Hi, I'd like you to start on an eight-axis robot printing cell: an enclosed 3D printer for plastic filament, with a robot arm of our own design in it, not a bought one. It's for university labs, design studios and training centres that want to print curved, overhanging shapes without support material and let people watch from the front and both sides. They have no robot specialists. Nobody may reach the machine while it moves, and opening it must stop all motion and heating, to performance level d.

It should take prints up to 330 mm across and 10 kg. The arm carries 6 kg at a standard ISO 9409-1-31.5-4-M5 tool flange, because customers will try other tools, and returns to a point within 0.1 mm. The nozzle runs at 240 °C and the surface under the print at 70 °C. Filament is 1.75 mm on ordinary 1 kg spools (200 across, 62 wide, 53 bore). It runs indoors, often for a day or more, from a 230 V 16 A socket, and draws 2.5 kW at most. With its controls it must stand on 1.8 m by 1.4 m of floor, stay under 2.2 m high and 550 kg, and roll through a 1.4 m double door once the outside controls are off.

We'll build about 100 a year. It's a premium product: quality comes before price, but tooling has to suit that number. We have a normal machine builder's shop, with turning, milling, grinding, sheet metal, welding, printers, assembly and electrical test. Our regular suppliers do castings, forgings, mouldings, extrusions, gears, springs, glass, circuit boards and coatings.

## Design

**What the brief turns into**

Printing without supports means that the fresh bead always lies on something roughly level under it. The nozzle therefore has to meet the part from many directions while gravity keeps pointing down. The heaviest case for the arm is different: all links straight and level, with 6 kg on the flange. For the part's carrier it is 10 kg at the rim, tipped on its side.

**Six axes for the nozzle, two for the part**

One way to spend eight axes is a six-axis arm on a two-axis track over a fixed bed. That adds reach, but a steep overhang stays steep and sags. It also takes floor that we don't have. I give the two extra axes to the part: the bed tilts ±88°, 2° short of its stops, and turns without end.

The bed is 376 mm across. Its face lies 140 mm below the tilt axis, so tilting swings the part round without carrying it far off. With the bed level, its front edge stays 25 mm behind the door's frame.

**An arm that stands in a hole**

Hanging the arm from the roof would need a stiff frame 1.9 m up. Standing it on the deck, 945 mm above the floor, puts the elbow axis as high as 945 + 400 + 455 = 1800 mm. The feeder box rises 206 mm above that axis, and the ceiling is at 1850. So the foot sinks 237 mm into the cabinet, onto four steel legs, and little more than the turning column shows.

The links are 455 and 485 mm long, with 90 mm from wrist to flange.

**Filament rides on the elbow**

A spool and feeder in their box on the flange would weigh about 4.7 kg, over three quarters of the payload, and would swing with every wrist move. On the elbow they leave a head of at most 0.6 kg. A liner in a short conduit feeds it.

The price is range. The box stops A3 at -25°, and the wrist must work bent, with the conduit's ends at most 310 mm apart.

**Torque, joint by joint**

I estimate the upper arm at 13 kg, elbow 8, box 4.7, forearm 6 and wrist 3. Stretched level with 6 kg, A2 needs 9.81 × (13×0.17 + 8×0.54 + 4.7×0.51 + 6×0.82 + 3×0.96 + 6×1.03) = 225 N m. With only the print head it needs about 170.

- **A2:** the 118 N m reducer that suits A1 fails here, and a high-torque 120:1 unit of the same size falls 15 short, with 2.7 × 120 × 0.65 = 210 N m continuous from the motor. At 160:1 it gives 2.7 × 160 × 0.65 = 281, and 353 peak. That also covers a load centred 100 mm ahead of the flange, which needs about 231. The reducer's own 178 N m holds for 2000 rpm; with the same life it carries 231 up to 2000 × (178/231)³, or about 900 rpm. The price is a quarter of the speed, which leaves 168°/s.
- **A3:** needs about 79 N m with the load right at the flange, and 85 with its centre 100 mm ahead. A 100:1 reducer gives 1.25 × 100 × 0.65 = 81, which is enough for only about 30 mm. At 120:1 the motor gives 98, and the reducer's own 87 N m sets the limit. That makes A3 a sixth slower.
- **A4 and A5:** need about 6 N m with the wrist bent, or 12 with the load's centre 100 mm ahead of the flange, and have 22.
- **A6:** has 7.8 N m, so 6 kg may hang 130 mm off its axis.
- **A1:** carries no weight in its direction, and has 304 N m peak to accelerate.
- **Tilt:** about 21 kg hanging 0.17 m below the axis gives 35 N m, and 10 kg at the rim 23 more, against 118.
- **Turn:** 10 kg at the rim needs 18 N m of 81.

Three motor sizes serve all eight axes. Each has a spring brake; A2's holds 4 × 160 = 640 N m.

All axes use strain wave reducers. Planetary ones have play at the output, where it counts in full. The only gear play in the eight axes lies ahead of a reducer: 0.24 mm in A6's mitre pair becomes 0.24 / 12.5 / 80 × 143 = 0.03 mm at the nozzle.

**Links that slide into forks**

The six links are A356 sand castings, milled at the joints. At 100 a year patterns are affordable and die-casting tools are not. They carry draft and 2 mm of machining stock or more.

Each fork at A2, A3 and A5 is one casting. The inner link slides between the cheeks, then a hub enters from one side and a bearing journal from the other. Only the reducer fixes the link sideways; the far bearing's seat has no shoulder and its ring is bonded, so the two never fight.

Hubs are turned from 7075 and shafts from C45. The arm's covers are printed in ABS, since a few hundred a year don't pay for moulds. The end stops of A1, A2, A3, A5 and the tilt are hardened pins against polyurethane buffers.

**A heated bed that turns without end**

The bed is a 10 mm aluminium plate with a 2 mm laminate surface and a 240 W mat beneath. At 70 °C in a 20 °C room it loses roughly 0.22 m² × 10 × 50 = 110 W. A slip ring with 15 A ways carries the heater's 10 A. A laminate disc leaves 8 mm between bed and reducer, though twelve screws and a dowel still bridge it.

**Frame, skin and glass**

The frame is welded box tube: 60 × 120 × 3 beams at the bottom, mostly 40 mm square tube above. Welding pulls it out of true, so the plates under the arm and the tilt drive are never welded. Each is faced and drilled in one set-up, then bolted on pads over peelable shims.

Panels are 1.5 mm laser-cut steel. Posts and headers are aluminium extrusions, about 740 m and 200 m a year. Four toughened panes sit inside their frames, so a blow from within presses them on steel, not on clips.

**Power, cables and the stop chain**

The 24 V loads add up to 1.7 + 2.5 + 0.4 + 0.5 + 13.5 = 18.6 A from a 25 A supply. The arm's looms rise through A1's hollow shaft and pass A2 and A3 behind guard plates. The wrist has its own harness, threaded through A4.

Door lock and pendant stop feed a two-channel relay that takes the torque off the eight axes, drops the brakes and cuts both heaters and the feeder's motor. Head fans stay on, to keep filament from melting in the heat sink. On their supply the feeder's motor would stay powered too, so its driver has the nozzle heater's switched feed.

Controllers, drives, reducers, stators, rotors, brakes, resolvers, bearings, castors, screen and pendant are bought.

**Putting it together and taking it apart**

Weld and coat the frame, shim the two plates, fit the electrics, then the tilt drive and bed. The arm is built aside from the base outward and lowered in. A loose deck piece closes behind it; glass, door, headers and roof follow.

The head's wires part at one plug. The stop pins of A2, A3 and A5 have pulling threads, because those links can't leave their forks past them.

**Check against the brief**

- **Floor, 1.8 × 1.4 m:** met. About 1.62 m to the pendant cable's loop; 1.24 m from door pull to mains cord, before the cord runs off to its socket.
- **Height and doorway:** met, 1951 mm high and 1187 mm wide with the controls off.
- **Mass:** estimated at 430 to 480 kg; to be weighed.
- **6 kg at the flange:** met for A2's torque, even as an endless hold at full level stretch. With the load centred 100 mm ahead of the flange, A2 needs about 231 N m of 281. A3 isn't settled: 79 to 85 of 87 is too close on estimated masses. The links must be weighed, and A3 needs a stronger reducer if they come out heavier.
- **10 kg and 330 mm on the bed:** met for torque and surface. Nozzle access at every tilt is to be tested, because of the short conduit, and so is the grip of a 10 kg print tipped on its side.
- **0.1 mm:** to be tested.
- **240 °C and 70 °C:** to be tested, with the temperature of the turn reducer.
- **2.5 kW:** to be tested. Nameplates add up to 3.8 kVA, so it relies on the axes not peaking together. Arm controller and bed drive must share a limit of 2.5 − 0.6 = 1.9 kW, which leaves 0.6 kW for the 24 V supply and slows the hardest moves. It isn't in the model yet, and belongs in the arm controller.
- **Viewing:** met. From the sides one looks down on the bed, as those windows start 330 mm above its face.
- **Spool and flange:** met. The box, 250 × 236 × 100 mm, takes the 200 × 62 mm spool; the flange has four M5 threads on 31.5 mm.
- **Runs of a day or more:** not shown. The box holds 1 kg, so a 10 kg print takes nine spool changes with the door open and the heaters off. How it resumes must be worked out.
- **No robot specialists:** open until such users have tried printing and mastering.
- **Opening stops all motion and heating:** met. The eight axes, the feeder's motor and both heaters lose their power; only the fans run on. The set-up key can't heat the nozzle past an open door, so filament is threaded cold and purged with the door shut.
- **Nobody can reach in:** met by the housing only while the door is shut. The door has a magnetic lock; all other panels are welded or need a tool, and have no switch. The time to a standstill is to be tested, and the lock must hold until then, which isn't in the model yet.
- **Performance level d:** the door lock is rated for it; the whole chain is to be assessed.
- **Cost:** not costed.

Known weak spots: the conduit must be undone to master the wrist. Safe position limits in the controller, not the glass, keep the arm inside. There is no filament sensor, so a long print can run dry unnoticed; the feeder must get one before release. The door passes its post with only about 2 mm to spare as it opens, so the tolerances of door, pivots and post have to be added up.

design.py (build123d, millimetres) builds the pieces and their assembly, and ends with product, the parts list, where each made piece names the folder of its shop programs. Its other words: bodies: what moves as one, the first standing still; joins: how the copies of a body hold; joints: a tree, each at 0 in the pose drawn; flexible: thin and springy; stops: copies that meet at the end of a range; couples: gears, screws, belts and cables; springs: their two ends; cables: drawn only; order: each copy with the way it comes from, and how far; show: about six seconds of the product at work; prop: only held or worked on; yearly: how many are made in a year; spec: the ratings, loads, sizes and flows of such a product; turn: leaves its place by turning; drives: what moves each axis; tools: tool points with their payload. Part 1 of 7:

FILE: design.py
"""Eight-axis printing cell: a six-axis arm with a filament head, a tilting and turning bed, and their guarded cabinet."""

import functools
import math
from collections import defaultdict, namedtuple
from types import SimpleNamespace as Sizes

from build123d import *


X, Y, Z = Vector(1, 0, 0), Vector(0, 1, 0), Vector(0, 0, 1)
UP = (Align.CENTER, Align.CENTER, Align.MIN)
PITCH = {2: 0.4, 3: 0.5, 4: 0.7, 5: 0.8, 6: 1.0, 8: 1.25, 10: 1.5, 12: 1.75}
TAP_DRILL = {2: 1.6, 3: 2.5, 4: 3.3, 5: 4.2, 6: 5.0, 8: 6.8, 10: 8.5, 12: 10.2}
CLEAR = {2: 2.4, 3: 3.4, 4: 4.5, 5: 5.5, 6: 6.6, 8: 9.0, 10: 11.0}
HEAD = {3: 5.5, 4: 7.0, 5: 8.5, 6: 10.0, 8: 13.0, 10: 16.0}
LEAD = 0.5  # lead-in chamfer of bores and spigots
PLAY, BOND, SNUG = 0.04, 0.03, 0.01  # on the diameter: play of a pilot, gap of a bonded seat, interference of a bearing's outer ring (N7)
SLIP = 0.02  # on the diameter: play of a dowel in its second piece
STOCK, END_STOCK, DRAFT = 2.5, 4, 1.5  # machining stock of the castings, more on ends that get draft

# ---------------------------------------------------------------- axes
FOOT_AT = (286, 742, 708)  # middle of the arm's foot, sunk in the cabinet
SHOULDER, UPPER_ARM, ELBOW_RISE, FOREARM, FLANGE = (25, 400), 455, 25, 485, 90
POSE = Sizes(a1=-49.5, a2=-30.5, a3=103, a4=-44, a5=-77, a6=12, tilt=16)
# The bare arm's A3 goes back to -120; the feeder box on its elbow ends that at -25.
RANGES = Sizes(a1=(-170, 170), a2=(-190, 45), a3=(-25, 156), a4=(-185, 185), a5=(-120, 120), a6=(-350, 350), tilt=(-90, 90))
TILT_AT, BED_DROP, BED_OUT = (-173, 528, 795), 140, 283  # tilt axis on the swing's back; bed face below it and ahead of it


# ---------------------------------------------------------------- features that many pieces share
# kind: drill, dimple (a drill's point), tap (blind), through (tapped through), pocket (milled round), seat (bored to a fit), sink (countersunk), back (faced from behind),
# rivet (countersunk for a rivet nut), groove (as wide as its cutter: straight through two points, an arc through three); pitch: of a fine thread
Holes = namedtuple("Holes", "at way d depth kind pitch", defaults=["drill", None])
REAMED = 13  # seats up to this size are reamed, larger ones bored


def ring(centre, axis, pcd, count, start=None):
    """Points on a bolt circle; the first lies half a step off the main axes."""
    u, v = {"X": (Y, Z), "Y": (X, Z), "Z": (X, Y)}[axis]
    first = 180 / count if start is None else start
    turns = [math.radians(first + 360 * k / count) for k in range(count)]
    return [Vector(centre) + (u * math.cos(a) + v * math.sin(a)) * (pcd / 2) for a in turns]


def polar(centre, axis, r, angle):
    return ring(centre, axis, 2 * r, 1, angle)[0]


def groove_face(f):
    plane = Plane(Vector(f.at[0]), z_dir=f.way)
    points = [plane.to_local_coords(Vector(p)) for p in f.at]
    if len(points) == 2:
        return teardrop(*[(p.X, p.Y, f.d / 2) for p in points], plane)
    return Face(plane.from_local_coords(Wire([Edge.make_three_point_arc(*points)]).offset_2d(f.d / 2)))


def cut(*features):
    """Drills, taps, bores and grooves the piece that is being built."""
    tools = defaultdict(list)
    for f in features:
        if f.kind == "groove":
            tools[f.kind].append(Solid.extrude(groove_face(f), f.way * f.depth))
            continue
        r, deep = (CLEAR[f.d] if f.kind == "sink" else f.d) / 2, f.depth
        mouth = {"seat": [(r + LEAD, 0), (r, LEAD)], "rivet": [(r + LEAD, 0), (r, LEAD)], "sink": [(1.13 * f.d, 0), (r, 1.13 * f.d - r)]}.get(f.kind, [(r, 0)])
        core, more = (TAP_DRILL[f.d] / 2, 2.5 * PITCH[f.d]) if f.kind == "tap" else (r - 0.1, 0.5 * (f.kind == "seat" and f.d <= REAMED))  # the drill goes deeper than tap and reamer
        floor = [(core, deep), (core, deep + more), (0, deep + more + 0.6 * core * (f.kind == "seat"))] if more else [(0, deep + 0.6 * r * (f.kind == "dimple"))]
        hole = Solid.revolve(outline([(0, 0), *mouth, (r, deep), *floor], Plane.XZ), 360, Axis.Z)
        tools[f.kind.replace("through", "tap")] += [hole.moved(Plane(Vector(p), z_dir=f.way).location) for p in f.at]
    for alike in tools.values():
        add(alike, mode=Mode.SUBTRACT)


def face_off(*faces):
    """Mills away all that stands beyond each plane, given as a point and its outward normal."""
    for point, normal in faces:
        with Locations(Plane(Vector(point), z_dir=normal)):
            Box(1400, 1400, 60, align=UP, mode=Mode.SUBTRACT)


def block(x, y, z, r=0, axis=Axis.Z, mode=Mode.ADD):
    """A box between the given limits, with the edges along one axis rounded."""
    solid = Solid.make_box(x[1] - x[0], y[1] - y[0], z[1] - z[0], Plane((x[0], y[0], z[0])))
    add(solid.fillet(r, solid.edges().filter_by(axis)) if r else solid, mode=mode)


def peg(at, way, d, length, mode=Mode.ADD):
    with Locations(Plane(Vector(at), z_dir=way)):
        Cylinder(d / 2, length, align=UP, mode=mode)


def outline(corners, plane=Plane.XY, faired=False):
    """A face through corners (u, v) or (u, v, radius); faired corners are cubic curves, for lofts."""
    points, edges = [Vector(c[0], c[1]) for c in corners], []
    ends = []
    for k, p in enumerate(points):
        r = corners[k][2] if len(corners[k]) > 2 else 0
        a, b = (points[k - 1] - p).normalized(), (points[(k + 1) % len(points)] - p).normalized()
        half = math.acos(max(-1, min(1, a.dot(b)))) / 2
        back = r / math.tan(half) if r else 0
        ends.append((p + a * back, p + (a + b).normalized() * (r / math.sin(half) - r) if r else None, p + b * back))
    for k, (start, middle, end) in enumerate(ends):
        if middle is not None and faired:
            edges.append(Edge.make_bezier(start, start + (points[k] - start) * 0.555, end + (points[k] - end) * 0.555, end))
        elif middle is not None:
            edges.append(Edge.make_three_point_arc(start, middle, end))
        if (ends[(k + 1) % len(ends)][0] - end).length > 1e-6:
            edges.append(Edge.make_line(end, ends[(k + 1) % len(ends)][0]))
    return Face(plane.from_local_coords(Wire(edges)))


def oblong(u, v, r=0):
    return [(u[0], v[0], r), (u[1], v[0], r), (u[1], v[1], r), (u[0], v[1], r)]


def grown(corners, by, least=1):
    """An outline that runs anticlockwise, moved outward; no corner's radius falls under the least."""
    points, out = [Vector(c[:2]) for c in corners], []
    for k, p in enumerate(points):
        a, b = (p - points[k - 1]).normalized(), (points[(k + 1) % len(points)] - p).normalized()
        q = p - Z.cross(a + b) * (by / (1 + a.dot(b)))
        out.append((q.X, q.Y, max(corners[k][2] + by, least)))
    return out


def teardrop(big, small, plane=Plane.XY, inset=0):
    """A face round two circles (u, v, radius)."""
    a, b, ra, rb = Vector(big[:2]), Vector(small[:2]), big[2] - inset, small[2] - inset
    along = (b - a).normalized()
    lean = (ra - rb) / (b - a).length
    left, right = (along * lean + Z.cross(along) * (side * math.sqrt(1 - lean * lean)) for side in (1, -1))
    edges = [Edge.make_three_point_arc(a + left * ra, a - along * ra, a + right * ra), Edge.make_line(a + right * ra, b + right * rb),
             Edge.make_three_point_arc(b + right * rb, b + along * rb, b + left * rb), Edge.make_line(b + left * rb, a + left * ra)]
    return Face(plane.from_local_coords(Wire(edges)))


def side_plane(y):
    """Sketch plane across Y whose u and v are x and z."""
    return Plane.XZ.offset(-y)


def strip(line, t, plane, r=None):
    """The section of a sheet of thickness t that is folded along this middle line."""
    points, r, sides = [Vector(p) for p in line], r or t, []
    for side in (1, -1):
        sides.append([])
        for k, p in enumerate(points):
            a = (p - points[k - 1] if k else points[1] - p).normalized()
            b = (points[k + 1] - p).normalized() if k < len(points) - 1 else a
            corner, bend = p + Z.cross(a + b) * (side * t / 2 / (1 + a.dot(b))), a.cross(b).Z * side
            sides[-1].append((corner.X, corner.Y, 0 if abs(bend) < 1e-6 else r if bend > 0 else r + t))
    return outline(sides[0] + sides[1][::-1], plane)


def broken(profile):
    """A lathe profile (radius, z) whose corners with a third size are chamfered."""
    out = []
    for k, p in enumerate(profile):
        here = Vector(p[0], p[1])
        beside = [Vector(q[0], q[1]) for q in (profile[k - 1], profile[(k + 1) % len(profile)])]
        out += [tuple(here + (q - here).normalized() * p[2])[:2] for q in beside] if len(p) > 2 else [tuple(p)]
    return out


def turn(profile, mode=Mode.ADD):
    revolve(outline(broken(profile), Plane.XZ), Axis.Z, mode=mode)


def sleeve(inner, outer, z0, z1, mode=Mode.ADD):
    turn([(inner / 2, z0), (outer / 2, z0), (outer / 2, z1), (inner / 2, z1)], mode)


def eased(rows, step=14):
    """Rows at even steps, on curves that pass through the given ones and never overshoot them."""
    spans = [b[0] - a[0] for a, b in zip(rows, rows[1:])]
    rates = [[(v - u) / h for u, v in zip(a, b)] for a, b, h in zip(rows, rows[1:], spans)]
    slopes = [rates[0], *([2 * p * q / (p + q) if p * q > 0 else 0 for p, q in zip(a, b)] for a, b in zip(rates, rates[1:])), rates[-1]]
    count, out = max(round(sum(spans) / step), 6), []
    for i in range(count + 1):
        x = rows[0][0] + sum(spans) * i / count
        k = min(sum(r[0] <= x for r in rows), len(spans)) - 1
        t, h = (x - rows[k][0]) / spans[k], spans[k]
        out.append([(1 + 2 * t) * (1 - t) ** 2 * a + t * (1 - t) ** 2 * h * p + t * t * (3 - 2 * t) * b + t * t * (t - 1) * h * q
                    for a, b, p, q in zip(rows[k], rows[k + 1], slopes[k], slopes[k + 1])])
    return out


def hull(rows, barrels=(), at=Plane.XY, step=14):
    """A cast body lofted along X through rows (x, z0, z1, y0, y1, lower radius, upper radius), with draft from its parting y = 0.
    barrels: -1 closes its start and 1 its end with a half barrel about Y."""
    lean = math.tan(math.radians(DRAFT))

    def section(x, z0, z1, y0, y1, r0, r1, half=False):
        top = [(y0, z1 + y0 * lean, r1), (0, z1), (y1, z1 - y1 * lean, r1)]
        low = [(y1, (z0 + z1) / 2), (y0, (z0 + z1) / 2)] if half else [(y1, z0 + y1 * lean, r0), (0, z0), (y0, z0 - y0 * lean, r0)]
        return outline(top + low, Plane.YZ.offset(x), faired=True)

    solid = Solid.make_loft([section(*row).outer_wire() for row in eased(rows, step)])
    for way in barrels:
        row = rows[0 if way < 0 else -1]
        solid = solid.fuse(Solid.revolve(section(*row, half=True), 180, Axis((row[0], 0, (row[1] + row[2]) / 2), Y * way)))
    return at.from_local_coords(solid.solid())


def drafted(at, way, d, length):
    """A round core or boss that narrows by the draft along its way."""
    return Solid.make_cone(d / 2, d / 2 - length * math.tan(math.radians(DRAFT)), length, Plane(Vector(at), z_dir=way))


# ---------------------------------------------------------------- standard parts
def make_screw(standard, m, length):
    with BuildPart() as screw:
        r, tip = m / 2, 0.6 * PITCH[m]
        shank = [(0, -length), (r, -length, tip)]
        if standard == "ISO4762":
            top = m
            turn([*shank, (r, 0), (HEAD[m] / 2, 0), (HEAD[m] / 2, top, 0.1 * m), (0, top)])
        elif standard == "ISO10642":
            top = 0
            turn([*shank, (r, -0.62 * m), (1.12 * m, 0), (0, 0)])
        else:  # ISO 7380 button head
            top, rim = 0.55 * m, {3: 2.85, 4: 3.8, 5: 4.75, 6: 5.25}[m]
            turn([*shank, (r, 0), (rim, 0), (rim, 0.15 * top), (0.85 * rim, 0.55 * top), (0.48 * rim, top), (0, top)])
        with BuildSketch(Plane.XY.offset(top)):
            RegularPolygon((0.4 if standard == "ISO4762" else 0.31) * m, 6, major_radius=False)
        extrude(amount=-(0.55 if standard == "ISO4762" else 0.33) * m, mode=Mode.SUBTRACT)
    return screw.part


def make_tapping_screw(d, length):
    with BuildPart() as screw:
        turn([(0, -length), (d / 2, -length, 0.3 * d), (d / 2, 0), (0.96 * d, 0), (0.96 * d, 0.75 * d, 0.3 * d), (0, 0.75 * d)])
        with Locations((0, 0, 0.75 * d)):
            for angle in (0, 90):
                Box(d, 0.2 * d, 0.8 * d, rotation=(0, 0, angle), mode=Mode.SUBTRACT)
    return screw.part


def make_dowel(d, length):
    with BuildPart() as pin:
        edge = min(0.4, d / 10)
        turn([(0, 0), (d / 2, 0, edge), (d / 2, length, edge), (0, length)])
    return pin.part


def make_slug(d, length):
    with BuildPart() as slug:
        peg((0, 0, 0), Z, d, length)
    return slug.part


def make_flat_sided_pin(d, length, shank):
    """Above its shank it touches only at +y and -y, so that the pitch of two pins may stray along x."""
    with BuildPart() as pin:
        add(make_dowel(d, length))
        for side in (-1, 1):
            block(sorted((side * 0.35 * d, side * d)), (-d, d), (shank, length), mode=Mode.SUBTRACT)
    return pin.part


def make_spacer(inner, outer, length):
    with BuildPart() as spacer:
        sleeve(inner, outer, 0, length)
    return spacer.part


KEYS = {2: Sizes(long=6, shaft=1.2, hub=1), 4: Sizes(long=12, shaft=2.5, hub=1.8)}  # DIN 6885 A by width: length, and depth in shaft and hub


def keyseat(bore, z, wide=2):
    """In a shaft along z, on its +y side."""
    return Holes([Vector(0, bore / 2, z + end * (KEYS[wide].long - wide) / 2) for end in (-1, 1)], -Y, wide, KEYS[wide].shaft, "groove")


def keyway(bore, z0, z1, wide=2):
    block((-wide / 2, wide / 2), (0, bore / 2 + KEYS[wide].hub), (z0, z1), mode=Mode.SUBTRACT)


def make_key(wide):
    with BuildPart() as key:
        with BuildSketch(side_plane(0)):
            SlotOverall(KEYS[wide].long, wide, rotation=90)
        extrude(amount=wide, dir=Y)
    return key.part


RIVET_NUT = {4: Sizes(hole=6, long=10.5, thread=4.5, neck=4.7), 6: Sizes(hole=9, long=14.5, thread=6.5, neck=7.2)}
CLINCH_HOLE = 4.2  # for self-clinching nuts and standoffs M3


def make_rivet_nut(m):
    """Its small head lies flush in a countersink."""
    n = RIVET_NUT[m]
    with BuildPart() as nut:
        turn([(n.neck / 2, 0), (n.hole / 2 + LEAD, 0), (n.hole / 2, -LEAD), (n.hole / 2, -n.long, 0.4), (m / 2, -n.long), (m / 2, n.thread - n.long), (n.neck / 2, n.thread - n.long)])
    return nut.part


def make_clinch_nut():
    with BuildPart() as nut:
        turn([(1.5, -0.9), (CLINCH_HOLE / 2, -0.9), (CLINCH_HOLE / 2, 0), (3.15, 0), (3.15, 1.5), (1.5, 1.5)])
    return nut.part


BEARINGS = {"623": (3, 10, 4), "688": (8, 16, 5), "6803": (17, 26, 5), "6804": (20, 32, 7), "6807": (35, 47, 7), "6808": (40, 52, 7), "6809": (45, 58, 7), "6811": (55, 72, 9),
            "6901": (12, 24, 6)}


def make_bearing_ring(name, outer):
    bore, od, width = BEARINGS[name]
    land = bore + 0.32 * (od - bore)
    with BuildPart() as race:
        if outer:  # with its balls and seals
            rim = od / 2 - 0.12 * (od - bore)
            turn([(land / 2 + 0.05, 0.3), (rim, 0.3), (rim, 0), (od / 2, 0), (od / 2, width), (rim, width), (rim, width - 0.3), (land / 2 + 0.05, width - 0.3)])
        else:
            sleeve(bore, land, 0, width)
    return race.part


# Retaining rings: thickness, width across the ring, and diameter and width of the groove. The snap rings have no lugs, and are listed by their shaft.
SNAP_RINGS = {20: Sizes(t=1.2, b=1.75, groove=19.2, wide=1.3), 35: Sizes(t=1.5, b=2.3, groove=33.9, wide=1.6), 45: Sizes(t=1.5, b=2.3, groove=43.8, wide=1.6)}
SHAFT_CLIP = Sizes(t=1, b=1.8, groove=11.5, wide=1.1, lug=3.3, eye=1.7, gap=3.3)  # DIN 471 12 x 1
BORE_CLIP = Sizes(t=1.2, b=2.6, groove=25.2, wide=1.3, lug=4.4, eye=2, gap=5.2)  # DIN 472 24 x 1.2


def make_snap_ring(c):
    with BuildPart() as clip:
        sleeve(c.groove, c.groove + 2 * c.b, 0, c.t)
        block((-c.b / 2, c.b / 2), (-c.groove, 0), (0, c.t), mode=Mode.SUBTRACT)
    return clip.part


def make_circlip(c, out):
    """It stands out from its groove's floor (1) or in from it (-1), and thins toward the lugs that take the pliers."""
    floor = c.groove / 2
    eyes = floor + out * (c.lug - c.eye)
    spread = math.degrees(math.asin((c.gap / 2 + c.eye) / eyes))
    with BuildPart() as clip:
        with BuildSketch():
            Circle(floor + c.lug)
            with Locations((0, out * 0.2 * c.b)):
                Circle(floor + out * 0.8 * c.b, mode=Mode.INTERSECT if out > 0 else Mode.SUBTRACT)
            with PolarLocations(eyes, 2, 270 - spread, 4 * spread):
                Circle(c.eye)
                Circle(c.eye / 2, mode=Mode.SUBTRACT)
            Circle(floor, mode=Mode.SUBTRACT if out > 0 else Mode.INTERSECT)
            Rectangle(c.gap, c.groove, align=(Align.CENTER, Align.MAX), mode=Mode.SUBTRACT)
        extrude(amount=c.t)
    return clip.part


def ring_groove(c, z):
    """In a shaft or a bore, from z up."""
    sleeve(*sorted((c.groove, c.groove + (-c.lug if c is BORE_CLIP else c.b))), z, z + c.wide, Mode.SUBTRACT)


SEALS, SEAL = {16: 22, 22: 28, 35: 42, 45: 52}, Sizes(wide=4, sunk=0.5)  # slim shaft seals: the bore for each shaft


def make_shaft_seal(shaft):
    """Its air side lies on z = 0, and its lip leans toward the grease."""
    r, rim, w = shaft / 2, SEALS[shaft] / 2, SEAL.wide
    with BuildPart() as seal:
        turn([(r + 0.5, 0), (rim, 0), (rim, w, 0.3), (rim - 1, w), (rim - 1, 1), (r + 1.3, 1), (r + 1.1, w - 0.4), (r + 0.5, w - 0.4), (r, w - 1.1)])
    return seal.part


# ---------------------------------------------------------------- servo modules
# z points to the output; z = 0 is the seat of the reducer's flange. Three sizes serve the eight axes.
# The reducers are the flat kind of hollow unit, without input bearings: 42, 34 and 27 long in sizes 32, 25 and 17. Only the flange unit of A6 has its own.
# Their maker finishes flange, pilots, seats and the hardened, ground input shaft to order. One dowel clocks each housing and each output.
# The crossed roller bearing has its own seal; a shaft seal at each open end of the input shaft keeps the grease from motor, belt and cables.
LARGE = Sizes(od=136, flange=9, pcd=123, m=6, bolts=12, pin=4, body=110, depth=22, top=20, bore=36, shaft=45, out=97, out_pcd=72, out_m=6, out_thread=13,
              stator=85, stack=26, winding=35, gap=63, rotor=51, bearing="6809", can=108, brake=16, flat=1.2, tie_pcd=97, tie_m=4, tie=75, resolver=72)
MEDIUM = Sizes(od=110, flange=8, pcd=99, m=5, bolts=12, pin=4, body=88, depth=17, top=17, bore=29, shaft=35, out=76, out_pcd=57, out_m=5, out_thread=12,
               stator=70, stack=18, winding=28, gap=51, rotor=40, bearing="6807", can=86, brake=14, flat=0.9, tie_pcd=78, tie_m=4, tie=65, resolver=58)
SMALL = Sizes(od=78, flange=6, pcd=70, m=3, bolts=12, pin=3, body=62, depth=14, top=13, bore=17, shaft=22, out=54, out_pcd=40, out_m=4, out_thread=9,
              stator=50, stack=14, winding=22, gap=35, rotor=26, bearing="6804", can=61.5, brake=10, flat=0.5, tie_pcd=55.5, tie_m=3, tie=55, resolver=42)
TINY = Sizes(od=70, flange=6, pcd=62, m=3, bolts=8, pin=3, body=54, depth=12, top=24, shaft=16, out=45, out_pcd=31.5, out_m=5, out_thread=9)
PILOT, RESOLVER, RESOLVER_FLANGE, STUB, SPIGOT = 2, 6, 2, 14, 1
TURNS_CLEAR, LEAD_WAY = 2.5, 3.5  # air round the end windings; depth of the flat on which the leads lie while a module passes its seat
PIN_IN, PIN_AT, END_PIN_AT = {3: 4, 4: 5}, 180, 270  # how deep a dowel sits in each piece; where it stands on a bolt circle, and on that of A6
CROSS_PIN, GUARD = Sizes(d=2, long=6, z=-6, reach=2.3), Sizes(t=1.5, lift=5, tie=1, tie_wide=3.6)
# The rotor's bearing takes the wave generator's thrust both ways: its outer ring lies between a shoulder of the can and the brake's lip,
# its inner ring between a shoulder of the shaft and a snap ring. A wrist motor needs neither: its shaft lies between two bearings.
SHOULDER_HIGH, TAIL_AT = 1.2, 3.2  # how far shoulder and lip cover the outer ring; from the bearing to the brake's hub
WRIST_MOTOR = Sizes(**vars(SMALL))
for s in (LARGE, MEDIUM, SMALL, WRIST_MOTOR):
    s.journal, s.housing, s.race = BEARINGS[s.bearing]
    s.shoulder, s.snap = (0, None) if s is WRIST_MOTOR else (1, SNAP_RINGS[s.journal])
    s.can_length = PILOT + s.winding + 2 * TURNS_CLEAR + s.shoulder + s.race
    s.stack_at = PILOT + TURNS_CLEAR + (s.winding - s.stack) / 2  # from the can's mouth
    s.leads_at, s.side = s.race + s.shoulder + 3.5 - s.can_length, s.can / 2 - LEAD_WAY
    s.tail = s.journal - 0.5  # bore of brake and resolver
    s.recess = SEALS[s.shaft] + 2  # pilot in the middle of the output
    s.length = s.depth + s.can_length + s.brake + RESOLVER
    s.guard_at = s.can_length + s.brake + RESOLVER_FLANGE + GUARD.lift
LOOMS = {"A2": (10, 7.5), "A3": (9, 7)}  # the motor loom and the resolver loom on their way to each axis
BOND_CORE = 3  # the earth core of 2.5 mm2 beside them
STEM = 8  # bore of pulleys, mitre gears and their bearings
STEM_TIGHT, STEM_FREE = STEM / 2 + 0.003, STEM / 2 - 0.01  # radius of a shaft under a bearing (k5) and under a wheel that slides on (f7)
LEAD_BUSH = Sizes(od=5.5, bore=4, long=5)
PULLEY_Y, PULLEY_WIDE, PULLEY_TEETH, BELT_PITCH, BELT_WIDE = 58.5, 9, 30, 3, 6


def tie_holes(s, z, d, depth, kind="drill"):
    return Holes(ring((0, 0, z), "Z", s.tie_pcd, 4), Z, d, depth, kind)


def output_threads(s):
    return Holes(ring((0, 0, s.top), "Z", s.out_pcd, 4 if s is TINY else s.bolts), -Z, s.out_m, s.out_thread, "through")


def motor_threads(s):
    return tie_holes(s, -s.depth, s.tie_m, 12 if s.tie_m > 3 else 9, "through")


def housing_pin(s):
    return polar((0, 0, 0), "Z", s.pcd / 2, END_PIN_AT if s is TINY else PIN_AT)


def output_pin(s):
    return polar((0, 0, s.top), "Z", s.out_pcd / 2, PIN_AT)


def cross_pin_holes(s, z=0):
    """Two pins drive the wave generator from the rotor shaft's collar."""
    r = s.rotor / 2 + 2
    return [Holes([(side * r, 0, z + CROSS_PIN.z)], X * -side, CROSS_PIN.d, r - s.bore / 2 + 0.5, "seat") for side in (-1, 1)]


def make_reducer_housing(s, motor=True, bearing=None):
    """Circular spline and the outer ring of the crossed roller bearing. Its back takes a shaft seal, or a sealed bearing whose outer ring floats."""
    with BuildPart() as housing:
        neck, hole, rim = (s.body - PLAY) / 2, s.shaft / 2 + 0.3, min(s.top - 3, s.flange + 8)
        turn([(hole, -s.depth), (neck, -s.depth, LEAD), (neck, 0), (s.od / 2, 0), (s.od / 2, s.flange, LEAD), (neck, s.flange), (neck, rim, LEAD),
              (s.out / 2 + 0.3, rim), (s.out / 2 + 0.3, 1), (hole, 1)])
        cut(Holes(ring((0, 0, 0), "Z", s.pcd, s.bolts), Z, CLEAR[s.m], s.flange), Holes([housing_pin(s)], Z, s.pin + SLIP, s.flange))
        if motor:
            sleeve(2 * hole, s.stator, -s.depth - PILOT, -s.depth)
            cut(motor_threads(s))
        d, deep = (BEARINGS[bearing][1], BEARINGS[bearing][2] + 1) if bearing else (SEALS[s.shaft], SEAL.wide + SEAL.sunk)
        cut(Holes([(0, 0, -s.depth - PILOT * motor)], Z, d, deep, "seat"))
    return housing.part


def make_reducer_output(s):
    """Flexspline on the inner ring of the crossed roller bearing."""
    with BuildPart() as output:
        hole, r = s.shaft / 2 + 0.3, s.out / 2
        if s is TINY:  # tool flange ISO 9409-1-31.5-4-M5: spigot 40, bore 20, dowel 5
            turn([(0, 1.3), (r, 1.3), (r, s.top - 6, LEAD), (20, s.top - 6), (20, s.top, LEAD), (10, s.top, LEAD), (10, s.top - 6), (0, s.top - 6)])
            cut(Holes([(0, s.out_pcd / 2, s.top)], -Z, 5, 7))
        else:
            turn([(hole, 1.3), (r, 1.3), (r, s.top, LEAD), (s.recess / 2, s.top), (s.recess / 2, s.top - PILOT), (hole, s.top - PILOT)])
            cut(Holes([output_pin(s)], -Z, s.pin, PIN_IN[s.pin]), Holes([(0, 0, s.top - PILOT)], -Z, SEALS[s.shaft], SEAL.wide + 1, "pocket"))
        cut(output_threads(s))
    return output.part


def make_reducer_input(s):
    """Wave generator on its hollow shaft."""
    with BuildPart() as shaft:
        turn([(s.bore / 2, -s.depth - STUB), (s.shaft / 2, -s.depth - STUB, LEAD), (s.shaft / 2, s.top - 3, LEAD), (s.bore / 2, s.top - 3)])
        cut(*cross_pin_holes(s, -s.depth))
    return shaft.part


def make_stator(s):
    with BuildPart() as stator:
        sleeve(s.gap + 2, s.stator - 2 - 2 * TURNS_CLEAR, -PILOT - TURNS_CLEAR - s.winding, -PILOT - TURNS_CLEAR)
        fillet(stator.edges().filter_by(GeomType.CIRCLE), 1)
        sleeve(s.gap, s.stator, -s.stack_at - s.stack, -s.stack_at)
    return stator.part


def make_rotor(s):
    with BuildPart() as rotor:
        sleeve(s.rotor, s.gap - 1.2, -s.stack_at - s.stack, -s.stack_at)
    return rotor.part


def can_profile(s):
    """Its back ends in the spigot that centres the brake."""
    bore, seat, end, shoulder = s.stator / 2 + 0.025, (s.housing - SNUG) / 2, -s.can_length, -s.stack_at - s.stack
    spigot, floor = (s.stator - PLAY) / 2, end + s.race + s.shoulder
    ledge = [(s.housing / 2 - SHOULDER_HIGH, z) for z in (end + s.race, floor) if s.shoulder]
    return [(bore, 0, 0.3), (s.can / 2, 0, 0.3), (s.can / 2, end + SPIGOT, 0.3), (spigot, end + SPIGOT), (spigot, end, 0.3), (seat, end, LEAD), (seat, end + s.race),
            *ledge, (bore - 1, floor), (bore - 1, shoulder), (bore, shoulder)]


def can_holes(s):
    leads = Holes([(s.side, 0, s.leads_at)], -X, LEAD_BUSH.od, s.side - s.stator / 2 + 2)
    return [tie_holes(s, SPIGOT - s.can_length, s.tie_m + 0.3, s.can_length - SPIGOT), leads]


Flats = namedtuple("Flats", "x end sides")  # at this distance from the axis, on these sides, from the back of a piece up to z = end


def can_flat(s):
    return Flats(s.side, s.leads_at + 4, (1,))


def tail_flats(s):
    """They drive the brake's hub and clock the resolver's rotor; their ends are the hub's shoulder."""
    return Flats((s.tail - BOND) / 2 - s.flat, -s.can_length - TAIL_AT, (-1, 1))


def flatten(flats):
    for side in flats.sides:
        block(sorted((side * flats.x, side * (flats.x + 10))), (-60, 60), (-100, flats.end), mode=Mode.SUBTRACT)


def flatted_ring(s, bore, od, z0, z1):
    """A ring whose bore fits the rotor shaft's tail."""
    sleeve(bore, od, z0, z1)
    for side in (-1, 1):
        block(sorted((side * (s.tail / 2 - s.flat), side * (s.tail / 2 + 0.2))), (-0.18 * s.tail, 0.18 * s.tail), (z0, z1))


def make_motor_can(s):
    with BuildPart() as can:
        turn(can_profile(s))
        flatten(can_flat(s))
        cut(*can_holes(s))
    return can.part


def rotor_seats(s):
    """Outside of a rotor shaft from its collar back: rotor, bearing, then brake and resolver."""
    end, seat, journal = -s.can_length - s.brake - RESOLVER, (s.rotor - BOND) / 2, s.journal / 2 + 0.005
    tail = (s.tail - BOND) / 2
    return [(seat + 2, -3, 0.3), (seat + 2, -s.stack_at), (seat, -s.stack_at), (seat, s.race + 1 - s.can_length, 0.3), (journal + 1.5, s.race + 1 - s.can_length),
            (journal + 1.5, s.race - s.can_length), (journal, s.race - s.can_length), (journal, 0.5 - TAIL_AT - s.can_length), (tail, 0.25 - TAIL_AT - s.can_length),
            (tail, end, 0.3)]


def rotor_shaft_profile(s):
    seats, socket = rotor_seats(s), (s.shaft + BOND) / 2
    return [(socket, -3, LEAD), *seats, (s.bore / 2, seats[-1][1]), (s.bore / 2, -STUB), (socket, -STUB)]


def snap_groove_at(s):
    return -s.can_length - s.snap.wide


def make_rotor_shaft(s):
    with BuildPart() as shaft:
        turn(rotor_shaft_profile(s))
        ring_groove(s.snap, snap_groove_at(s))
        flatten(tail_flats(s))
        cut(*cross_pin_holes(s))
    return shaft.part


def make_brake_body(s):
    """Coil, springs, armature and counter plate. It centres on the can, and the resolver in its back."""
    with BuildPart() as brake:
        room, mouth, rim, hole = s.tie_pcd / 2 - s.tie_m + 0.5, s.housing / 2 - SHOULDER_HIGH, s.can / 2, s.tail / 2 + 3
        turn([(mouth, -0.1), (s.stator / 2, -0.1), (s.stator / 2, SPIGOT), (rim, SPIGOT), (rim, -2), (rim - 0.6, -2), (rim - 0.6, -4), (rim, -4), (rim, -s.brake),
              (s.resolver / 2, -s.brake), (s.resolver / 2, SPIGOT + 0.1 - s.brake), (hole, SPIGOT + 0.1 - s.brake), (hole, -4), (room, -4), (room, -2), (mouth, -2)])
        flatten(can_flat(s)._replace(end=SPIGOT))
        cut(tie_holes(s, -s.brake, s.tie_m + 0.3, s.brake + SPIGOT))
    return brake.part


def make_brake_disc(s):
    """The disc floats on the splines of its hub, inside the unit"""
    with BuildPart() as disc:
        flatted_ring(s, s.tail, s.tail + 4, -s.brake - 0.5, -TAIL_AT)
        sleeve(s.tail + 2, s.tie_pcd - 2 * s.tie_m, -3.9, -2.1)
    return disc.part


def make_resolver_stator(s):
    with BuildPart() as stator:
        sleeve(s.tail + 11, s.can, -RESOLVER_FLANGE, 0)
        sleeve(s.tail + 11, s.resolver - PLAY, -RESOLVER, SPIGOT)
        flatten(can_flat(s)._replace(end=0))
        cut(tie_holes(s, -RESOLVER_FLANGE, s.tie_m + 0.3, RESOLVER_FLANGE))
    return stator.part


def make_resolver_rotor(s):
    """Pressed on up to the brake's hub; it can be pulled off again."""
    with BuildPart() as rotor:
        flatted_ring(s, s.tail - BOND - 0.02, s.tail + 10, -RESOLVER, -0.5)
    return rotor.part


def loom_section(axis):
    """Width and height of the two looms and the earth core, side by side."""
    return sum(LOOMS[axis]) + BOND_CORE, LOOMS[axis][0]


def tie_at(s):
    return s.resolver / 2 + 4


def make_motor_guard(s, axis):
    """Stands between the looms and the spinning end of a motor; a tie through its slots holds them."""
    with BuildPart() as guard:
        peg((0, 0, 0), -Z, s.can, GUARD.t)
        flatten(can_flat(s)._replace(end=0))
        with Locations(*[(tie_at(s), side * (loom_section(axis)[0] + GUARD.tie) / 2) for side in (-1, 1)]):
            Box(GUARD.tie_wide + 1, GUARD.tie + 1, 2 * GUARD.t, mode=Mode.SUBTRACT)
        cut(tie_holes(s, -GUARD.t, CLEAR[s.tie_m], GUARD.t))
    return guard.part


def make_guard_tie(axis):
    wide, high = loom_section(axis)
    with BuildPart() as tie:
        for grow, mode in ((GUARD.tie, Mode.ADD), (0, Mode.SUBTRACT)):
            y, z, r = wide / 2 + grow, -GUARD.t - high - 0.4 - grow, 1.5 + grow
            extrude(outline([(-y, grow), (-y, z, r), (y, z, r), (y, grow)], Plane.YZ), GUARD.tie_wide / 2, both=True, mode=mode)
    return tie.part


MOTOR_PLUG, RESOLVER_PLUG, HEAD_PLUG = Sizes(long=30, wide=14, high=10), Sizes(long=20, wide=10, high=7), Sizes(long=26, wide=13, high=9)


def make_plug(p):
    """A plug in its socket, along z, with its latch and its key."""
    with BuildPart() as plug:
        block((-p.wide / 2, p.wide / 2), (-p.high / 2, p.high / 2), (p.long / 3, p.long), 0.8)
        block((0.8 - p.wide / 2, p.wide / 2 - 0.8), (0.8 - p.high / 2, p.high / 2 - 0.8), (0, p.long / 3))
        block((-2, 2), (0, p.high / 2 + 2), (p.long / 6, p.long / 2))
        block((p.wide / 4, p.wide / 4 + 1.2), (-p.high / 2 - 1, 0), (p.long / 3, 2 * p.long / 3))
    return plug.part


# The wrist's harness ends in plugs that pass the sleeve of A4. Each is drawn in its socket: the plug's body lies above z = 0, the socket below.
WRIST_PLUG, SIGNAL_PLUG = Sizes(d=12, body=33, socket_d=12.5, socket=40, nut=8), Sizes(wide=7, high=4.5, body=7, wall=0.8, socket=12)
TIE_MOUNT = 4  # how far a cable tie's mount holds its load off the wall


def make_wrist_plug():
    """A pull on its outer sleeve frees its latches."""
    p = WRIST_PLUG
    with BuildPart() as plug:
        for r, end, way in ((p.d / 2, p.body, 1), (p.socket_d / 2, -p.socket, -1)):
            turn([(0, 0), (r, 0, LEAD), (r, end - way * p.nut, LEAD), (r - 1, end - way * p.nut), (r - 1, end, LEAD), (0, end)])
    return plug.part


def make_signal_plug():
    p = SIGNAL_PLUG
    with BuildPart() as plug:
        for grow, z in ((0, (0, p.body)), (p.wall, (-p.socket, 0))):
            block((-p.wide / 2 - grow, p.wide / 2 + grow), (-p.high / 2 - grow, p.high / 2 + grow), z, 0.5 + grow)
    return plug.part


def make_cable_sleeve(s):
    """Turns with the output and keeps the cables off the spinning shaft."""
    with BuildPart() as tube:
        outer, wall, top = s.bore / 2 - 0.8, 1.3, s.top - 0.2
        turn([(outer - wall, top, 0.6), (s.recess / 2 - 0.1, top), (s.recess / 2 - 0.1, s.top - PILOT), (outer, s.top - PILOT), (outer, -s.length - 2), (outer - wall, -s.length - 2)])
    return tube.part


def module_seat(s, at, way, thread, pin=PIN_AT):
    """Bore, bolt circle and dowel for a reducer whose flange seats at this point."""
    axis = "X" if way.X else "Y" if way.Y else "Z"
    return [Holes([at], way, s.body, thread[0], "seat"), Holes(ring(at, axis, s.pcd, s.bolts), way, s.m, *thread[1:]),
            Holes([polar(at, axis, s.pcd / 2, pin)], way, s.pin, PIN_IN[s.pin], "seat")]


def output_pin_seat(s, at, way):
    return Holes([polar(at, "X" if way.X else "Y" if way.Y else "Z", s.out_pcd / 2, PIN_AT)], way, s.pin + SLIP, PIN_IN[s.pin] + 0.5, "seat")


def output_seat(s, at, way, wall):
    """Pilot, cable hole, screw holes and dowel of a link that sits on a reducer's output; its screws bear on a face cut from behind."""
    axis, floor = "X" if way.X else "Y" if way.Y else "Z", Vector(at) + way * PILOT
    hole = s.out_pcd - 2 * s.out_m - 1
    return [Holes([at], way, s.out + PLAY, PILOT, "seat"), Holes([floor], way, hole, wall + STOCK + 1, "pocket"),
            Holes([floor + way * wall], way, s.out_pcd + HEAD[s.out_m] + 3, STOCK + 1, "back"), Holes(ring(floor, axis, s.out_pcd, s.bolts), way, CLEAR[s.out_m], wall),
            output_pin_seat(s, floor, way)]


# ---------------------------------------------------------------- end stops and mastering
# A hardened pin, bonded in the outer link, runs in a track of the inner one, between two buffers. The controller's limits lie 2 degrees inside them.
# The pins of A2, A3 and A5 must come out before their links can leave the forks: they are pull dowels DIN 7979 D, set with a medium retaining compound.
# Each has its thread (size, depth) under a cover, where a screw and a bush draw it.
STOPS = Sizes(a2=Sizes(r=60, at=270, pin=12, long=20, track=14, deep=5, pull=(6, 10)), a3=Sizes(r=54, at=180, pin=8, long=20, track=10, deep=5, pull=(5, 8)),
              a5=Sizes(r=33.5, at=180, pin=5, long=14, track=6, deep=4, pull=(3, 5)), tilt=Sizes(r=80, at=90, pin=12, long=36, track=14, deep=5))
for axis, stop in vars(STOPS).items():
    low, high = getattr(RANGES, axis)
    beyond = math.degrees(2 * math.asin((stop.pin + stop.track) / (4 * stop.r)))
    stop.ends = (stop.at + low - beyond, stop.at + (low + high) / 2, stop.at + high + beyond)
A1_STOP = Sizes(r=77, pin=10, long=24, buffer=17)  # a pin under the column meets a sleeved pin in the base
# Each axis is mastered with a gauge pin, through reamed holes of both links that line up at A2 = -90, A3 = 90 and 0 of the others;
# A1 and A4 with a gauge key in two notches. The resolver gives the rest. For this the head's plug is parted, its liner drawn and its conduit undone at the bracket:
# the controller moves a wrist that isn't mastered only while it finds the head unplugged.
NOTCH = Sizes(wide=3, deep=2)


def stop_track(stop, y):
    return Holes([polar((0, y, 0), "Y", stop.r, angle) for angle in stop.ends], -Y, stop.track, stop.deep, "groove")


def stop_seat(stop, at, wall, way=-Y):
    return Holes([polar(at, "Y", stop.r, stop.at)], way, stop.pin + BOND, wall + 1, "seat")


def pull_thread(stop):
    return Holes([(0, 0, stop.long)], -Z, *stop.pull, "tap")


def make_pull_dowel(stop):
    with BuildPart() as pin:
        add(make_dowel(stop.pin, stop.long))
        cut(pull_thread(stop))
    return pin.part


def notch(start, end, way):
    return Holes([Vector(start), Vector(end)], way, NOTCH.wide, NOTCH.deep, "groove")


def earth_thread(at, way):
    return Holes([at], way, 4, 7, "tap")


# ---------------------------------------------------------------- base: x forward, z = 0 under its foot
FOOT, FOOT_HIGH, FOOT_BOLTS, BASE_TOP, BASE_D, BASE_WALL = 210, 15, 170, 245, 196, 8
COLUMN_FOOT = BASE_TOP + 2
A1_SEAT = COLUMN_FOOT + PILOT - LARGE.top
PLUG_BOX, PLUG_Z, PLUG_PLATE = Sizes(x=-150, half=64, top=165, wall=13), 80, 3
PLUG_OPENING = oblong((-52, 52), (PLUG_Z - 62, PLUG_Z + 62), 12)
FOOT_HOLES = [Vector(x * FOOT_BOLTS / 2, y * FOOT_BOLTS / 2, 0) for x in (-1, 1) for y in (-1, 1)]
FOOT_PINS = [Vector(x * 96, x * 62, 0) for x in (-1, 1)]
PLUG_SCREWS = [Vector(PLUG_BOX.x, y, PLUG_Z + z) for y in (-42, 42) for z in (-69, 69)]
BASE_FACES = [((0, 0, 0), -Z), ((0, 0, BASE_TOP), Z), ((PLUG_BOX.x, 0, 0), -X)]
BASE_HOLES = [Holes(FOOT_HOLES, Z, CLEAR[10], FOOT_HIGH), Holes(FOOT_PINS, Z, 6.02, 8, "seat"), Holes([p + Z * (FOOT_HIGH + 3) for p in FOOT_HOLES], -Z, 18, 3, "pocket"),
              Holes([(0, 0, A1_SEAT + STOCK)], -Z, LARGE.od + 4, STOCK, "pocket"), *module_seat(LARGE, (0, 0, A1_SEAT), -Z, (15, 15, "through"), pin=0),
              Holes(PLUG_SCREWS, X, 4, PLUG_BOX.wall, "through"), notch((86, 0, BASE_TOP), (102, 0, BASE_TOP), -Z),
              Holes([(-A1_STOP.r, 0, A1_SEAT + 7)], -Z, A1_STOP.buffer + 1, 7, "pocket"), Holes([(-A1_STOP.r, 0, A1_SEAT)], -Z, A1_STOP.pin + BOND, A1_STOP.long / 2, "seat")]


@functools.cache
def base_skin():
    with BuildPart() as skin:
        extrude(outline(oblong((-FOOT / 2, FOOT / 2), (-FOOT / 2, FOOT / 2), 14), Plane.XY.offset(-STOCK)), FOOT_HIGH + 2 * STOCK, taper=DRAFT)
        turn([(0, -STOCK), (BASE_D / 2 + 4.5, -STOCK), (BASE_D / 2, BASE_TOP + STOCK), (BASE_D / 2 - BASE_WALL, BASE_TOP + STOCK), (BASE_D / 2 - BASE_WALL - 1, A1_SEAT + STOCK, 4), (0, A1_SEAT + STOCK)])
        extrude(outline(oblong((PLUG_BOX.x - 5.5, -40), (-PLUG_BOX.half - 4, PLUG_BOX.half + 4), 10), Plane.XY.offset(-STOCK)), PLUG_BOX.top + STOCK, taper=1.2)
    return skin.part


@functools.cache
def base_room():
    with BuildPart() as room:
        inner, under = BASE_D / 2 - BASE_WALL, A1_SEAT - 14
        turn([(0, -30), (inner + 5, -30), (inner + 0.5, under, 6), (LARGE.body / 2 - STOCK, under), (LARGE.body / 2 - STOCK - 1.5, BASE_TOP + 25), (0, BASE_TOP + 25)])
        extrude(outline(oblong((PLUG_BOX.x + 7, -40), (BASE_WALL - PLUG_BOX.half - 4.5, PLUG_BOX.half + 4.5 - BASE_WALL), 8), Plane.XY.offset(-30)), PLUG_BOX.top + 30 - BASE_WALL, taper=1.2)
    return room.part


def make_base():
    with BuildPart() as base:
        add(base_skin())
        add(base_room(), mode=Mode.SUBTRACT)
        face_off(*BASE_FACES)
        extrude(outline(PLUG_OPENING, Plane.YZ.offset(PLUG_BOX.x)), PLUG_BOX.wall, dir=X, mode=Mode.SUBTRACT)
        cut(*BASE_HOLES)
    return base.part


# ---------------------------------------------------------------- forks of A2 and A3
A2_HUB = Sizes(barrel=69, spigot=84, od=104, pcd=94, m=5, bolts=12, drive=LARGE, stop=STOPS.a2, gauge=90)
A3_HUB = Sizes(barrel=59, spigot=72, od=92, pcd=82, m=4, bolts=12, drive=MEDIUM, stop=STOPS.a3, gauge=270)
HUB_LONG, HUB_FLANGE, FORK_WALL, SUPPORT = 13, 7, 12, "6811"
for hub in (A2_HUB, A3_HUB):  # from the link's middle: the reducer's output, the cheek's inner face, the seat of the hubs
    hub.output, hub.fork, hub.seat = hub.barrel + 1, hub.barrel + 2, hub.barrel + 1 + HUB_LONG


def fork_seats(hub, x, z):
    """Both cheeks are bored in line. The hub has a dowel; the trunnion carries no torque and has four screws, and its cheek takes the stop pin and the gauge pin."""
    pin = hub.drive.pin
    return [*[f for side in (-1, 1) for f in (
        Holes([(x, side * (hub.seat + STOCK), z)], Y * -side, hub.od + 2, STOCK, "pocket"), Holes([(x, side * hub.seat, z)], Y * -side, hub.spigot, FORK_WALL, "seat"),
        Holes(ring((x, side * hub.seat, z), "Y", hub.pcd, hub.bolts if side < 0 else 4), Y * -side, hub.m, FORK_WALL, "through"))],
        Holes([polar((x, -hub.seat, z), "Y", hub.pcd / 2, PIN_AT)], Y, pin, PIN_IN[pin], "seat"), Holes([polar((x, hub.seat, z), "Y", hub.pcd / 2, hub.gauge)], -Y, pin, FORK_WALL + 0.5, "seat"),
        stop_seat(hub.stop, (x, hub.seat + STOCK, z), FORK_WALL + STOCK)]


def support_seat(hub):
    """Bored through from the reducer's side. It has no shoulder: the reducer alone locates the link along the axis.
    The outer ring slides in as far as the fork lets it, and is bonded there with a medium retaining compound."""
    _, od, wide = BEARINGS[SUPPORT]
    return Holes([(0, hub.barrel, 0)], -Y, od + BOND, wide + 1, "seat")


def barrel_seats(hub):
    """A barrel takes its servo module from -y and the support bearing from +y."""
    s, seat = hub.drive, hub.drive.top - hub.output
    return [Holes([(0, -hub.barrel, 0)], Y, s.od + 1, hub.barrel + seat, "pocket"), *module_seat(s, (0, seat, 0), Y, (17, 17, "through")), support_seat(hub),
            stop_track(hub.stop, hub.barrel), Holes([(hub.pcd / 2, hub.barrel, 0)], -Y, s.pin, 6, "seat")]


def barrel_cores(hub):
    seat = hub.drive.top - hub.output
    return [drafted((0, seat + 18, 0), -Y, hub.drive.body - 2 * STOCK, 65), drafted((0, hub.barrel - 15, 0), Y, BEARINGS[SUPPORT][1] - 5, 42)]


def hub_profile(hub):
    s = hub.drive
    return [(s.bore / 2, -1.8), ((s.recess - PLAY) / 2, -1.8, 0.3), ((s.recess - PLAY) / 2, 0), ((hub.spigot - PLAY) / 2, 0, LEAD), ((hub.spigot - PLAY) / 2, HUB_LONG),
            (hub.od / 2, HUB_LONG, 0.3), (hub.od / 2, HUB_LONG + HUB_FLANGE, LEAD), (s.bore / 2, HUB_LONG + HUB_FLANGE, LEAD)]


def hub_holes(hub):
    s, top = hub.drive, HUB_LONG + HUB_FLANGE
    return [Holes(ring((0, 0, top), "Z", hub.pcd, hub.bolts), -Z, CLEAR[hub.m], HUB_FLANGE), Holes(ring((0, 0, top), "Z", s.out_pcd, s.bolts), -Z, CLEAR[s.out_m], top),
            Holes([polar((0, 0, top), "Z", hub.pcd / 2, PIN_AT)], -Z, s.pin + SLIP, HUB_FLANGE + 0.5, "seat"), output_pin_seat(s, (0, 0, 0), Z)]


def make_hub(hub):
    with BuildPart() as part:
        turn(hub_profile(hub))
        cut(*hub_holes(hub))
    return part.part


def trunnion_profile(hub):
    wall, (bore, _, wide) = HUB_LONG, BEARINGS[SUPPORT]
    return [(23, -1 - wide, 2), (bore / 2 + 0.005, -1 - wide, LEAD), (bore / 2 + 0.005, -1), (bore / 2 + 2.5, -1), (bore / 2 + 2.5, 1), ((hub.spigot - PLAY) / 2, 1, LEAD),
            ((hub.spigot - PLAY) / 2, wall), (hub.od / 2, wall, 0.3), (hub.od / 2, wall + HUB_FLANGE, LEAD), (23, wall + HUB_FLANGE, 6)]


def trunnion_holes(hub):
    top = (0, 0, HUB_LONG + HUB_FLANGE)
    return [Holes(ring(top, "Z", hub.pcd, 4), -Z, CLEAR[hub.m], HUB_FLANGE), Holes([polar(top, "Z", hub.pcd / 2, -hub.gauge)], -Z, hub.drive.pin + 1, HUB_FLANGE)]


def make_trunnion(hub):
    with BuildPart() as part:
        turn(trunnion_profile(hub))
        cut(*trunnion_holes(hub))
    return part.part


COVER_WALL, COVER_FOOT = 2.4, 4.8

def cover_shell(face, inner, high, radius, screws):
    """A domed cover on z = 0, with its screws in scallops of its flanks. It seats dry, without a gasket"""
    outer = Solid.extrude(face, Z * high)
    outer = outer.fillet(radius, outer.faces().sort_by(Axis.Z)[-1].edges())
    room = Solid.extrude(inner, Z * (high - COVER_WALL))
    room = room.fillet(radius - COVER_WALL, room.faces().sort_by(Axis.Z)[-1].edges())
    add(outer)
    places = [Plane((u, v, 0), x_dir=face.outer_wire().closest_points((u, v, 0))[0] - Vector(u, v), z_dir=Z) for u, v in screws]
    scallops = lambda r, z: [Solid.extrude(outline([(-r, -r, r), (16, -r), (16, r), (-r, r, r)], p.offset(z)), Z * high) for p in places]
    add(room.cut(*scallops(4.8, 0)), mode=Mode.SUBTRACT)
    add(scallops(3.1, COVER_FOOT), mode=Mode.SUBTRACT)
    cut(Holes([p.origin for p in places], Z, 3.5, high))


def cover_threads(screws, y):
    return Holes([(u, y, v) for u, v in screws], Y * -math.copysign(1, y), 3, 6, "tap")


# ---------------------------------------------------------------- turning column, in the base's heights
CHEEK, SADDLE, COLUMN_FLOOR, COLUMN_HATCH = 106, 300, 10, 88
UPRIGHT = Plane(origin=(0, 0, 0), x_dir=Z, z_dir=X)  # rows run up; their z is the column's x
COLUMN_ROWS = [(COLUMN_FOOT - END_STOCK, -98, 98, -98, 98, 94, 94), (256, -98, 98, -99, 99, 93, 93), (282, -93, 98, -108.5, 108.5, 76, 76),
               (320, -74, 98, -108.5, 108.5, 54, 54), (360, -56, 99, -108.5, 108.5, 26, 26), (388, -49, 99, -108.5, 108.5, 10, 10), (400, -49, 99, -108.5, 108.5, 9, 9)]
COLUMN_ROOM = [(COLUMN_FOOT + PILOT + COLUMN_FLOOR + STOCK, -88, 88, -90, 90, 84, 84), (282, -85, 90, -98, 98, 68, 68), (320, -66, 90, -98, 98, 48, 48),
               (360, -48, 91, -98, 98, 22, 22), (388, -41, 91, -98, 98, 6, 6), (400, -41, 91, -98, 98, 5, 5)]
SADDLE_LINE = [(-140, 262), (-98, 262), (-56, SADDLE, 24), (46, SADDLE, 24), (98, 262), (140, 262)]  # falls away in front, where the upper arm comes down
CHEEK_COVER = Sizes(big=(*SHOULDER, 67), small=(SHOULDER[0], 298, 20), high=17, radius=13)
CHEEK_SCREWS = [(SHOULDER[0] + u, SHOULDER[1] + v) for u, v in ((-53, 31), (53, 31), (-42, -45), (42, -45), (-9, -110), (9, -110))]
LOOM_HOLE, COLUMN_EARTH = Sizes(d=44, z=338), Vector(SHOULDER[0], CHEEK, 304)  # under the cover of the trunnion
COLUMN_FACES = [((0, 0, COLUMN_FOOT), -Z), ((0, -CHEEK, 0), -Y), ((0, CHEEK, 0), Y)]
COLUMN_HOLES = [*output_seat(LARGE, (0, 0, COLUMN_FOOT), Z, COLUMN_FLOOR), *fork_seats(A2_HUB, *SHOULDER),
                *[cover_threads(CHEEK_SCREWS, side * CHEEK)._replace(depth=9, kind="through") for side in (-1, 1)], earth_thread(COLUMN_EARTH, -Y)._replace(depth=9, kind="through"),
                Holes([(A1_STOP.r, 0, COLUMN_FOOT)], Z, A1_STOP.pin + BOND, A1_STOP.long / 2, "seat"), notch((86, 0, COLUMN_FOOT), (112, 0, COLUMN_FOOT), Z)]


def gap_between_cheeks(half, drop=0):
    line = [(p[0], p[1] - drop, *p[2:]) for p in SADDLE_LINE]
    return Solid.extrude(outline([*line, (140, 500), (-140, 500)], side_plane(-half)), Y * 2 * half)


@functools.cache
def column_skin():
    with BuildPart() as skin:
        add(hull(COLUMN_ROWS, [1], UPRIGHT, step=10))
        add(hull([(COLUMN_FOOT - 1, 90, 108, -9, 9, 2, 4), (260, 90, 99, -7, 7, 2, 3)], at=UPRIGHT))  # lug with the mastering notch of A1
    return skin.part


@functools.cache
def column_room():
    with BuildPart() as room:
        add(hull(COLUMN_ROOM, [1], UPRIGHT, step=10))
        add(gap_between_cheeks(A2_HUB.seat + STOCK, 9), mode=Mode.SUBTRACT)
        for side in (-1, 1):
            add(drafted((SHOULDER[0], side * (CHEEK + 5.5), SHOULDER[1]), Y * -side, A2_HUB.od + 5, 20))
            add(drafted((SHOULDER[0], side * (A2_HUB.seat + 7), SHOULDER[1]), Y * -side, A2_HUB.spigot - 2 * STOCK, 25))
        add(drafted((SHOULDER[0], CHEEK + 5.5, LOOM_HOLE.z), -Y, LOOM_HOLE.d, 20))
        peg((0, 0, 280), Z, COLUMN_HATCH, 40)
        peg((0, 0, COLUMN_FOOT - 5.5), Z, 52, 25)
        add(gap_between_cheeks(A2_HUB.fork))
    return room.part


def make_column():
    with BuildPart() as column:
        add(column_skin())
        add(column_room(), mode=Mode.SUBTRACT)
        face_off(*COLUMN_FACES)
        cut(*COLUMN_HOLES)
    return column.part


def make_cheek_cover():
    with BuildPart() as cover:
        big, small = [(c[0] - SHOULDER[0], c[1] - SHOULDER[1], c[2]) for c in (CHEEK_COVER.big, CHEEK_COVER.small)]
        cover_shell(teardrop(big, small), teardrop(big, small, inset=COVER_WALL), CHEEK_COVER.high, CHEEK_COVER.radius, [(u - SHOULDER[0], v - SHOULDER[1]) for u, v in CHEEK_SCREWS])
    return cover.part


def make_blanking_plug(d, deep):
    """Its rib stands out by twice what a cast hole strays."""
    with BuildPart() as plug:
        turn([(0, 0), (d / 2, 0), (d / 2, -1), (d / 2 + 1, -2), (d / 2 - 1, -deep), (d / 2 - 2.5, -deep), (d / 2 - 2.5, -2), (0, -2)])
    return plug.part


# ---------------------------------------------------------------- upper arm: x from A2 to A3
TINE = 88
ARM_ROWS = [(0, -74, 74, -71.5, 71.5, 4, 4), (35, -69, 70, -71.5, 71.5, 5, 5), (80, -55, 57, -69, 69, 14, 10), (125, -45, 50, -58, 58, 22, 12), (175, -41, 47, -54, 54, 24, 13),
            (225, -41, 48, -58, 58, 22, 15), (250, -43, 50, -76, 76, 20, 18), (278, -47, 52, -90.5, 90.5, 12, 12), (320, -53, 55, -90.5, 90.5, 7, 7),
            (390, -60, 60, -90.5, 90.5, 6, 6), (UPPER_ARM, -64, 64, -90.5, 90.5, 6, 6)]
ARM_ROOM = [(0, -67, 67, -35, 60, 5, 5), (35, -62, 63, -35, 60, 5, 5), (72, -50, 52, -36, 60, 8, 8), (105, -42, 45, -51, 55, 14, 9), (175, -34, 40, -47, 47, 18, 9),
            (225, -33, 41, -50, 50, 16, 10), (255, -30, 43, -62, 62, 12, 12), (290, -14, 45, -68, 68, 8, 10), (326, 10, 48, -68, 68, 6, 8)]
ARM_CROTCH = [(215, -75), (326, -2, 30), (346, 30, 30), (346, 90)]  # scooped below, where the elbow folds in
TINE_COVER = Sizes(big=(UPPER_ARM, 0, 59), small=(316, 0, 46), high=19, radius=14)
TINE_SCREWS = [(x, side * z) for x, z in ((443, 53), (384, 47), (326, 41.5)) for side in (-1, 1)]
CLAMP_AT, CLAMP_HIGH = Vector(130, -22, 48), 30
ARM_PLUG, ARM_PLUG_SUNK = Vector(70, A2_HUB.barrel, 43), 2.5  # a screw closes this thread for extra loads; its head lies under the flank, which the cheek sweeps
ARM_FACES = [((0, -TINE, 0), -Y), ((0, TINE, 0), Y)]
BARREL_ENDS = [Holes([(0, side * (A2_HUB.barrel + STOCK + 1), 0)], Y * -side, 236, STOCK + 1, "pocket") for side in (-1, 1)]
ARM_EARTH = Vector(365, A3_HUB.seat + 1, -18)  # on a spot face under the tine's cover
ARM_HOLES = [*barrel_seats(A2_HUB), *fork_seats(A3_HUB, UPPER_ARM, 0), Holes([ARM_EARTH + Y * 3], -Y, 32, 3, "pocket"), earth_thread(ARM_EARTH, -Y),
             *[cover_threads(TINE_SCREWS, side * TINE) for side in (-1, 1)], Holes([CLAMP_AT + Z * 4], -Z, 18, 4, "pocket"), Holes([CLAMP_AT], -Z, 4, 8, "through"),
             Holes([ARM_PLUG], -Y, 9, ARM_PLUG_SUNK, "pocket"), Holes([ARM_PLUG - Y * ARM_PLUG_SUNK], -Y, 4, 8, "through")]


@functools.cache
def upper_arm_skin():
    return hull(ARM_ROWS, [-1, 1], step=11)


def tine_pocket(side):
    """Room for the hub and the cables under a tine's cover."""
    big, small = (UPPER_ARM, 0, A3_HUB.od / 2 + 1.5), (316, 0, 34)
    mouth = teardrop(big, small, side_plane(side * (TINE + STOCK + 5)), -0.75)
    return Solid.extrude_taper(mouth if mouth.normal_at().Y * side < 0 else -mouth, Y * (-side * (TINE + 5 - A3_HUB.seat)), 2)
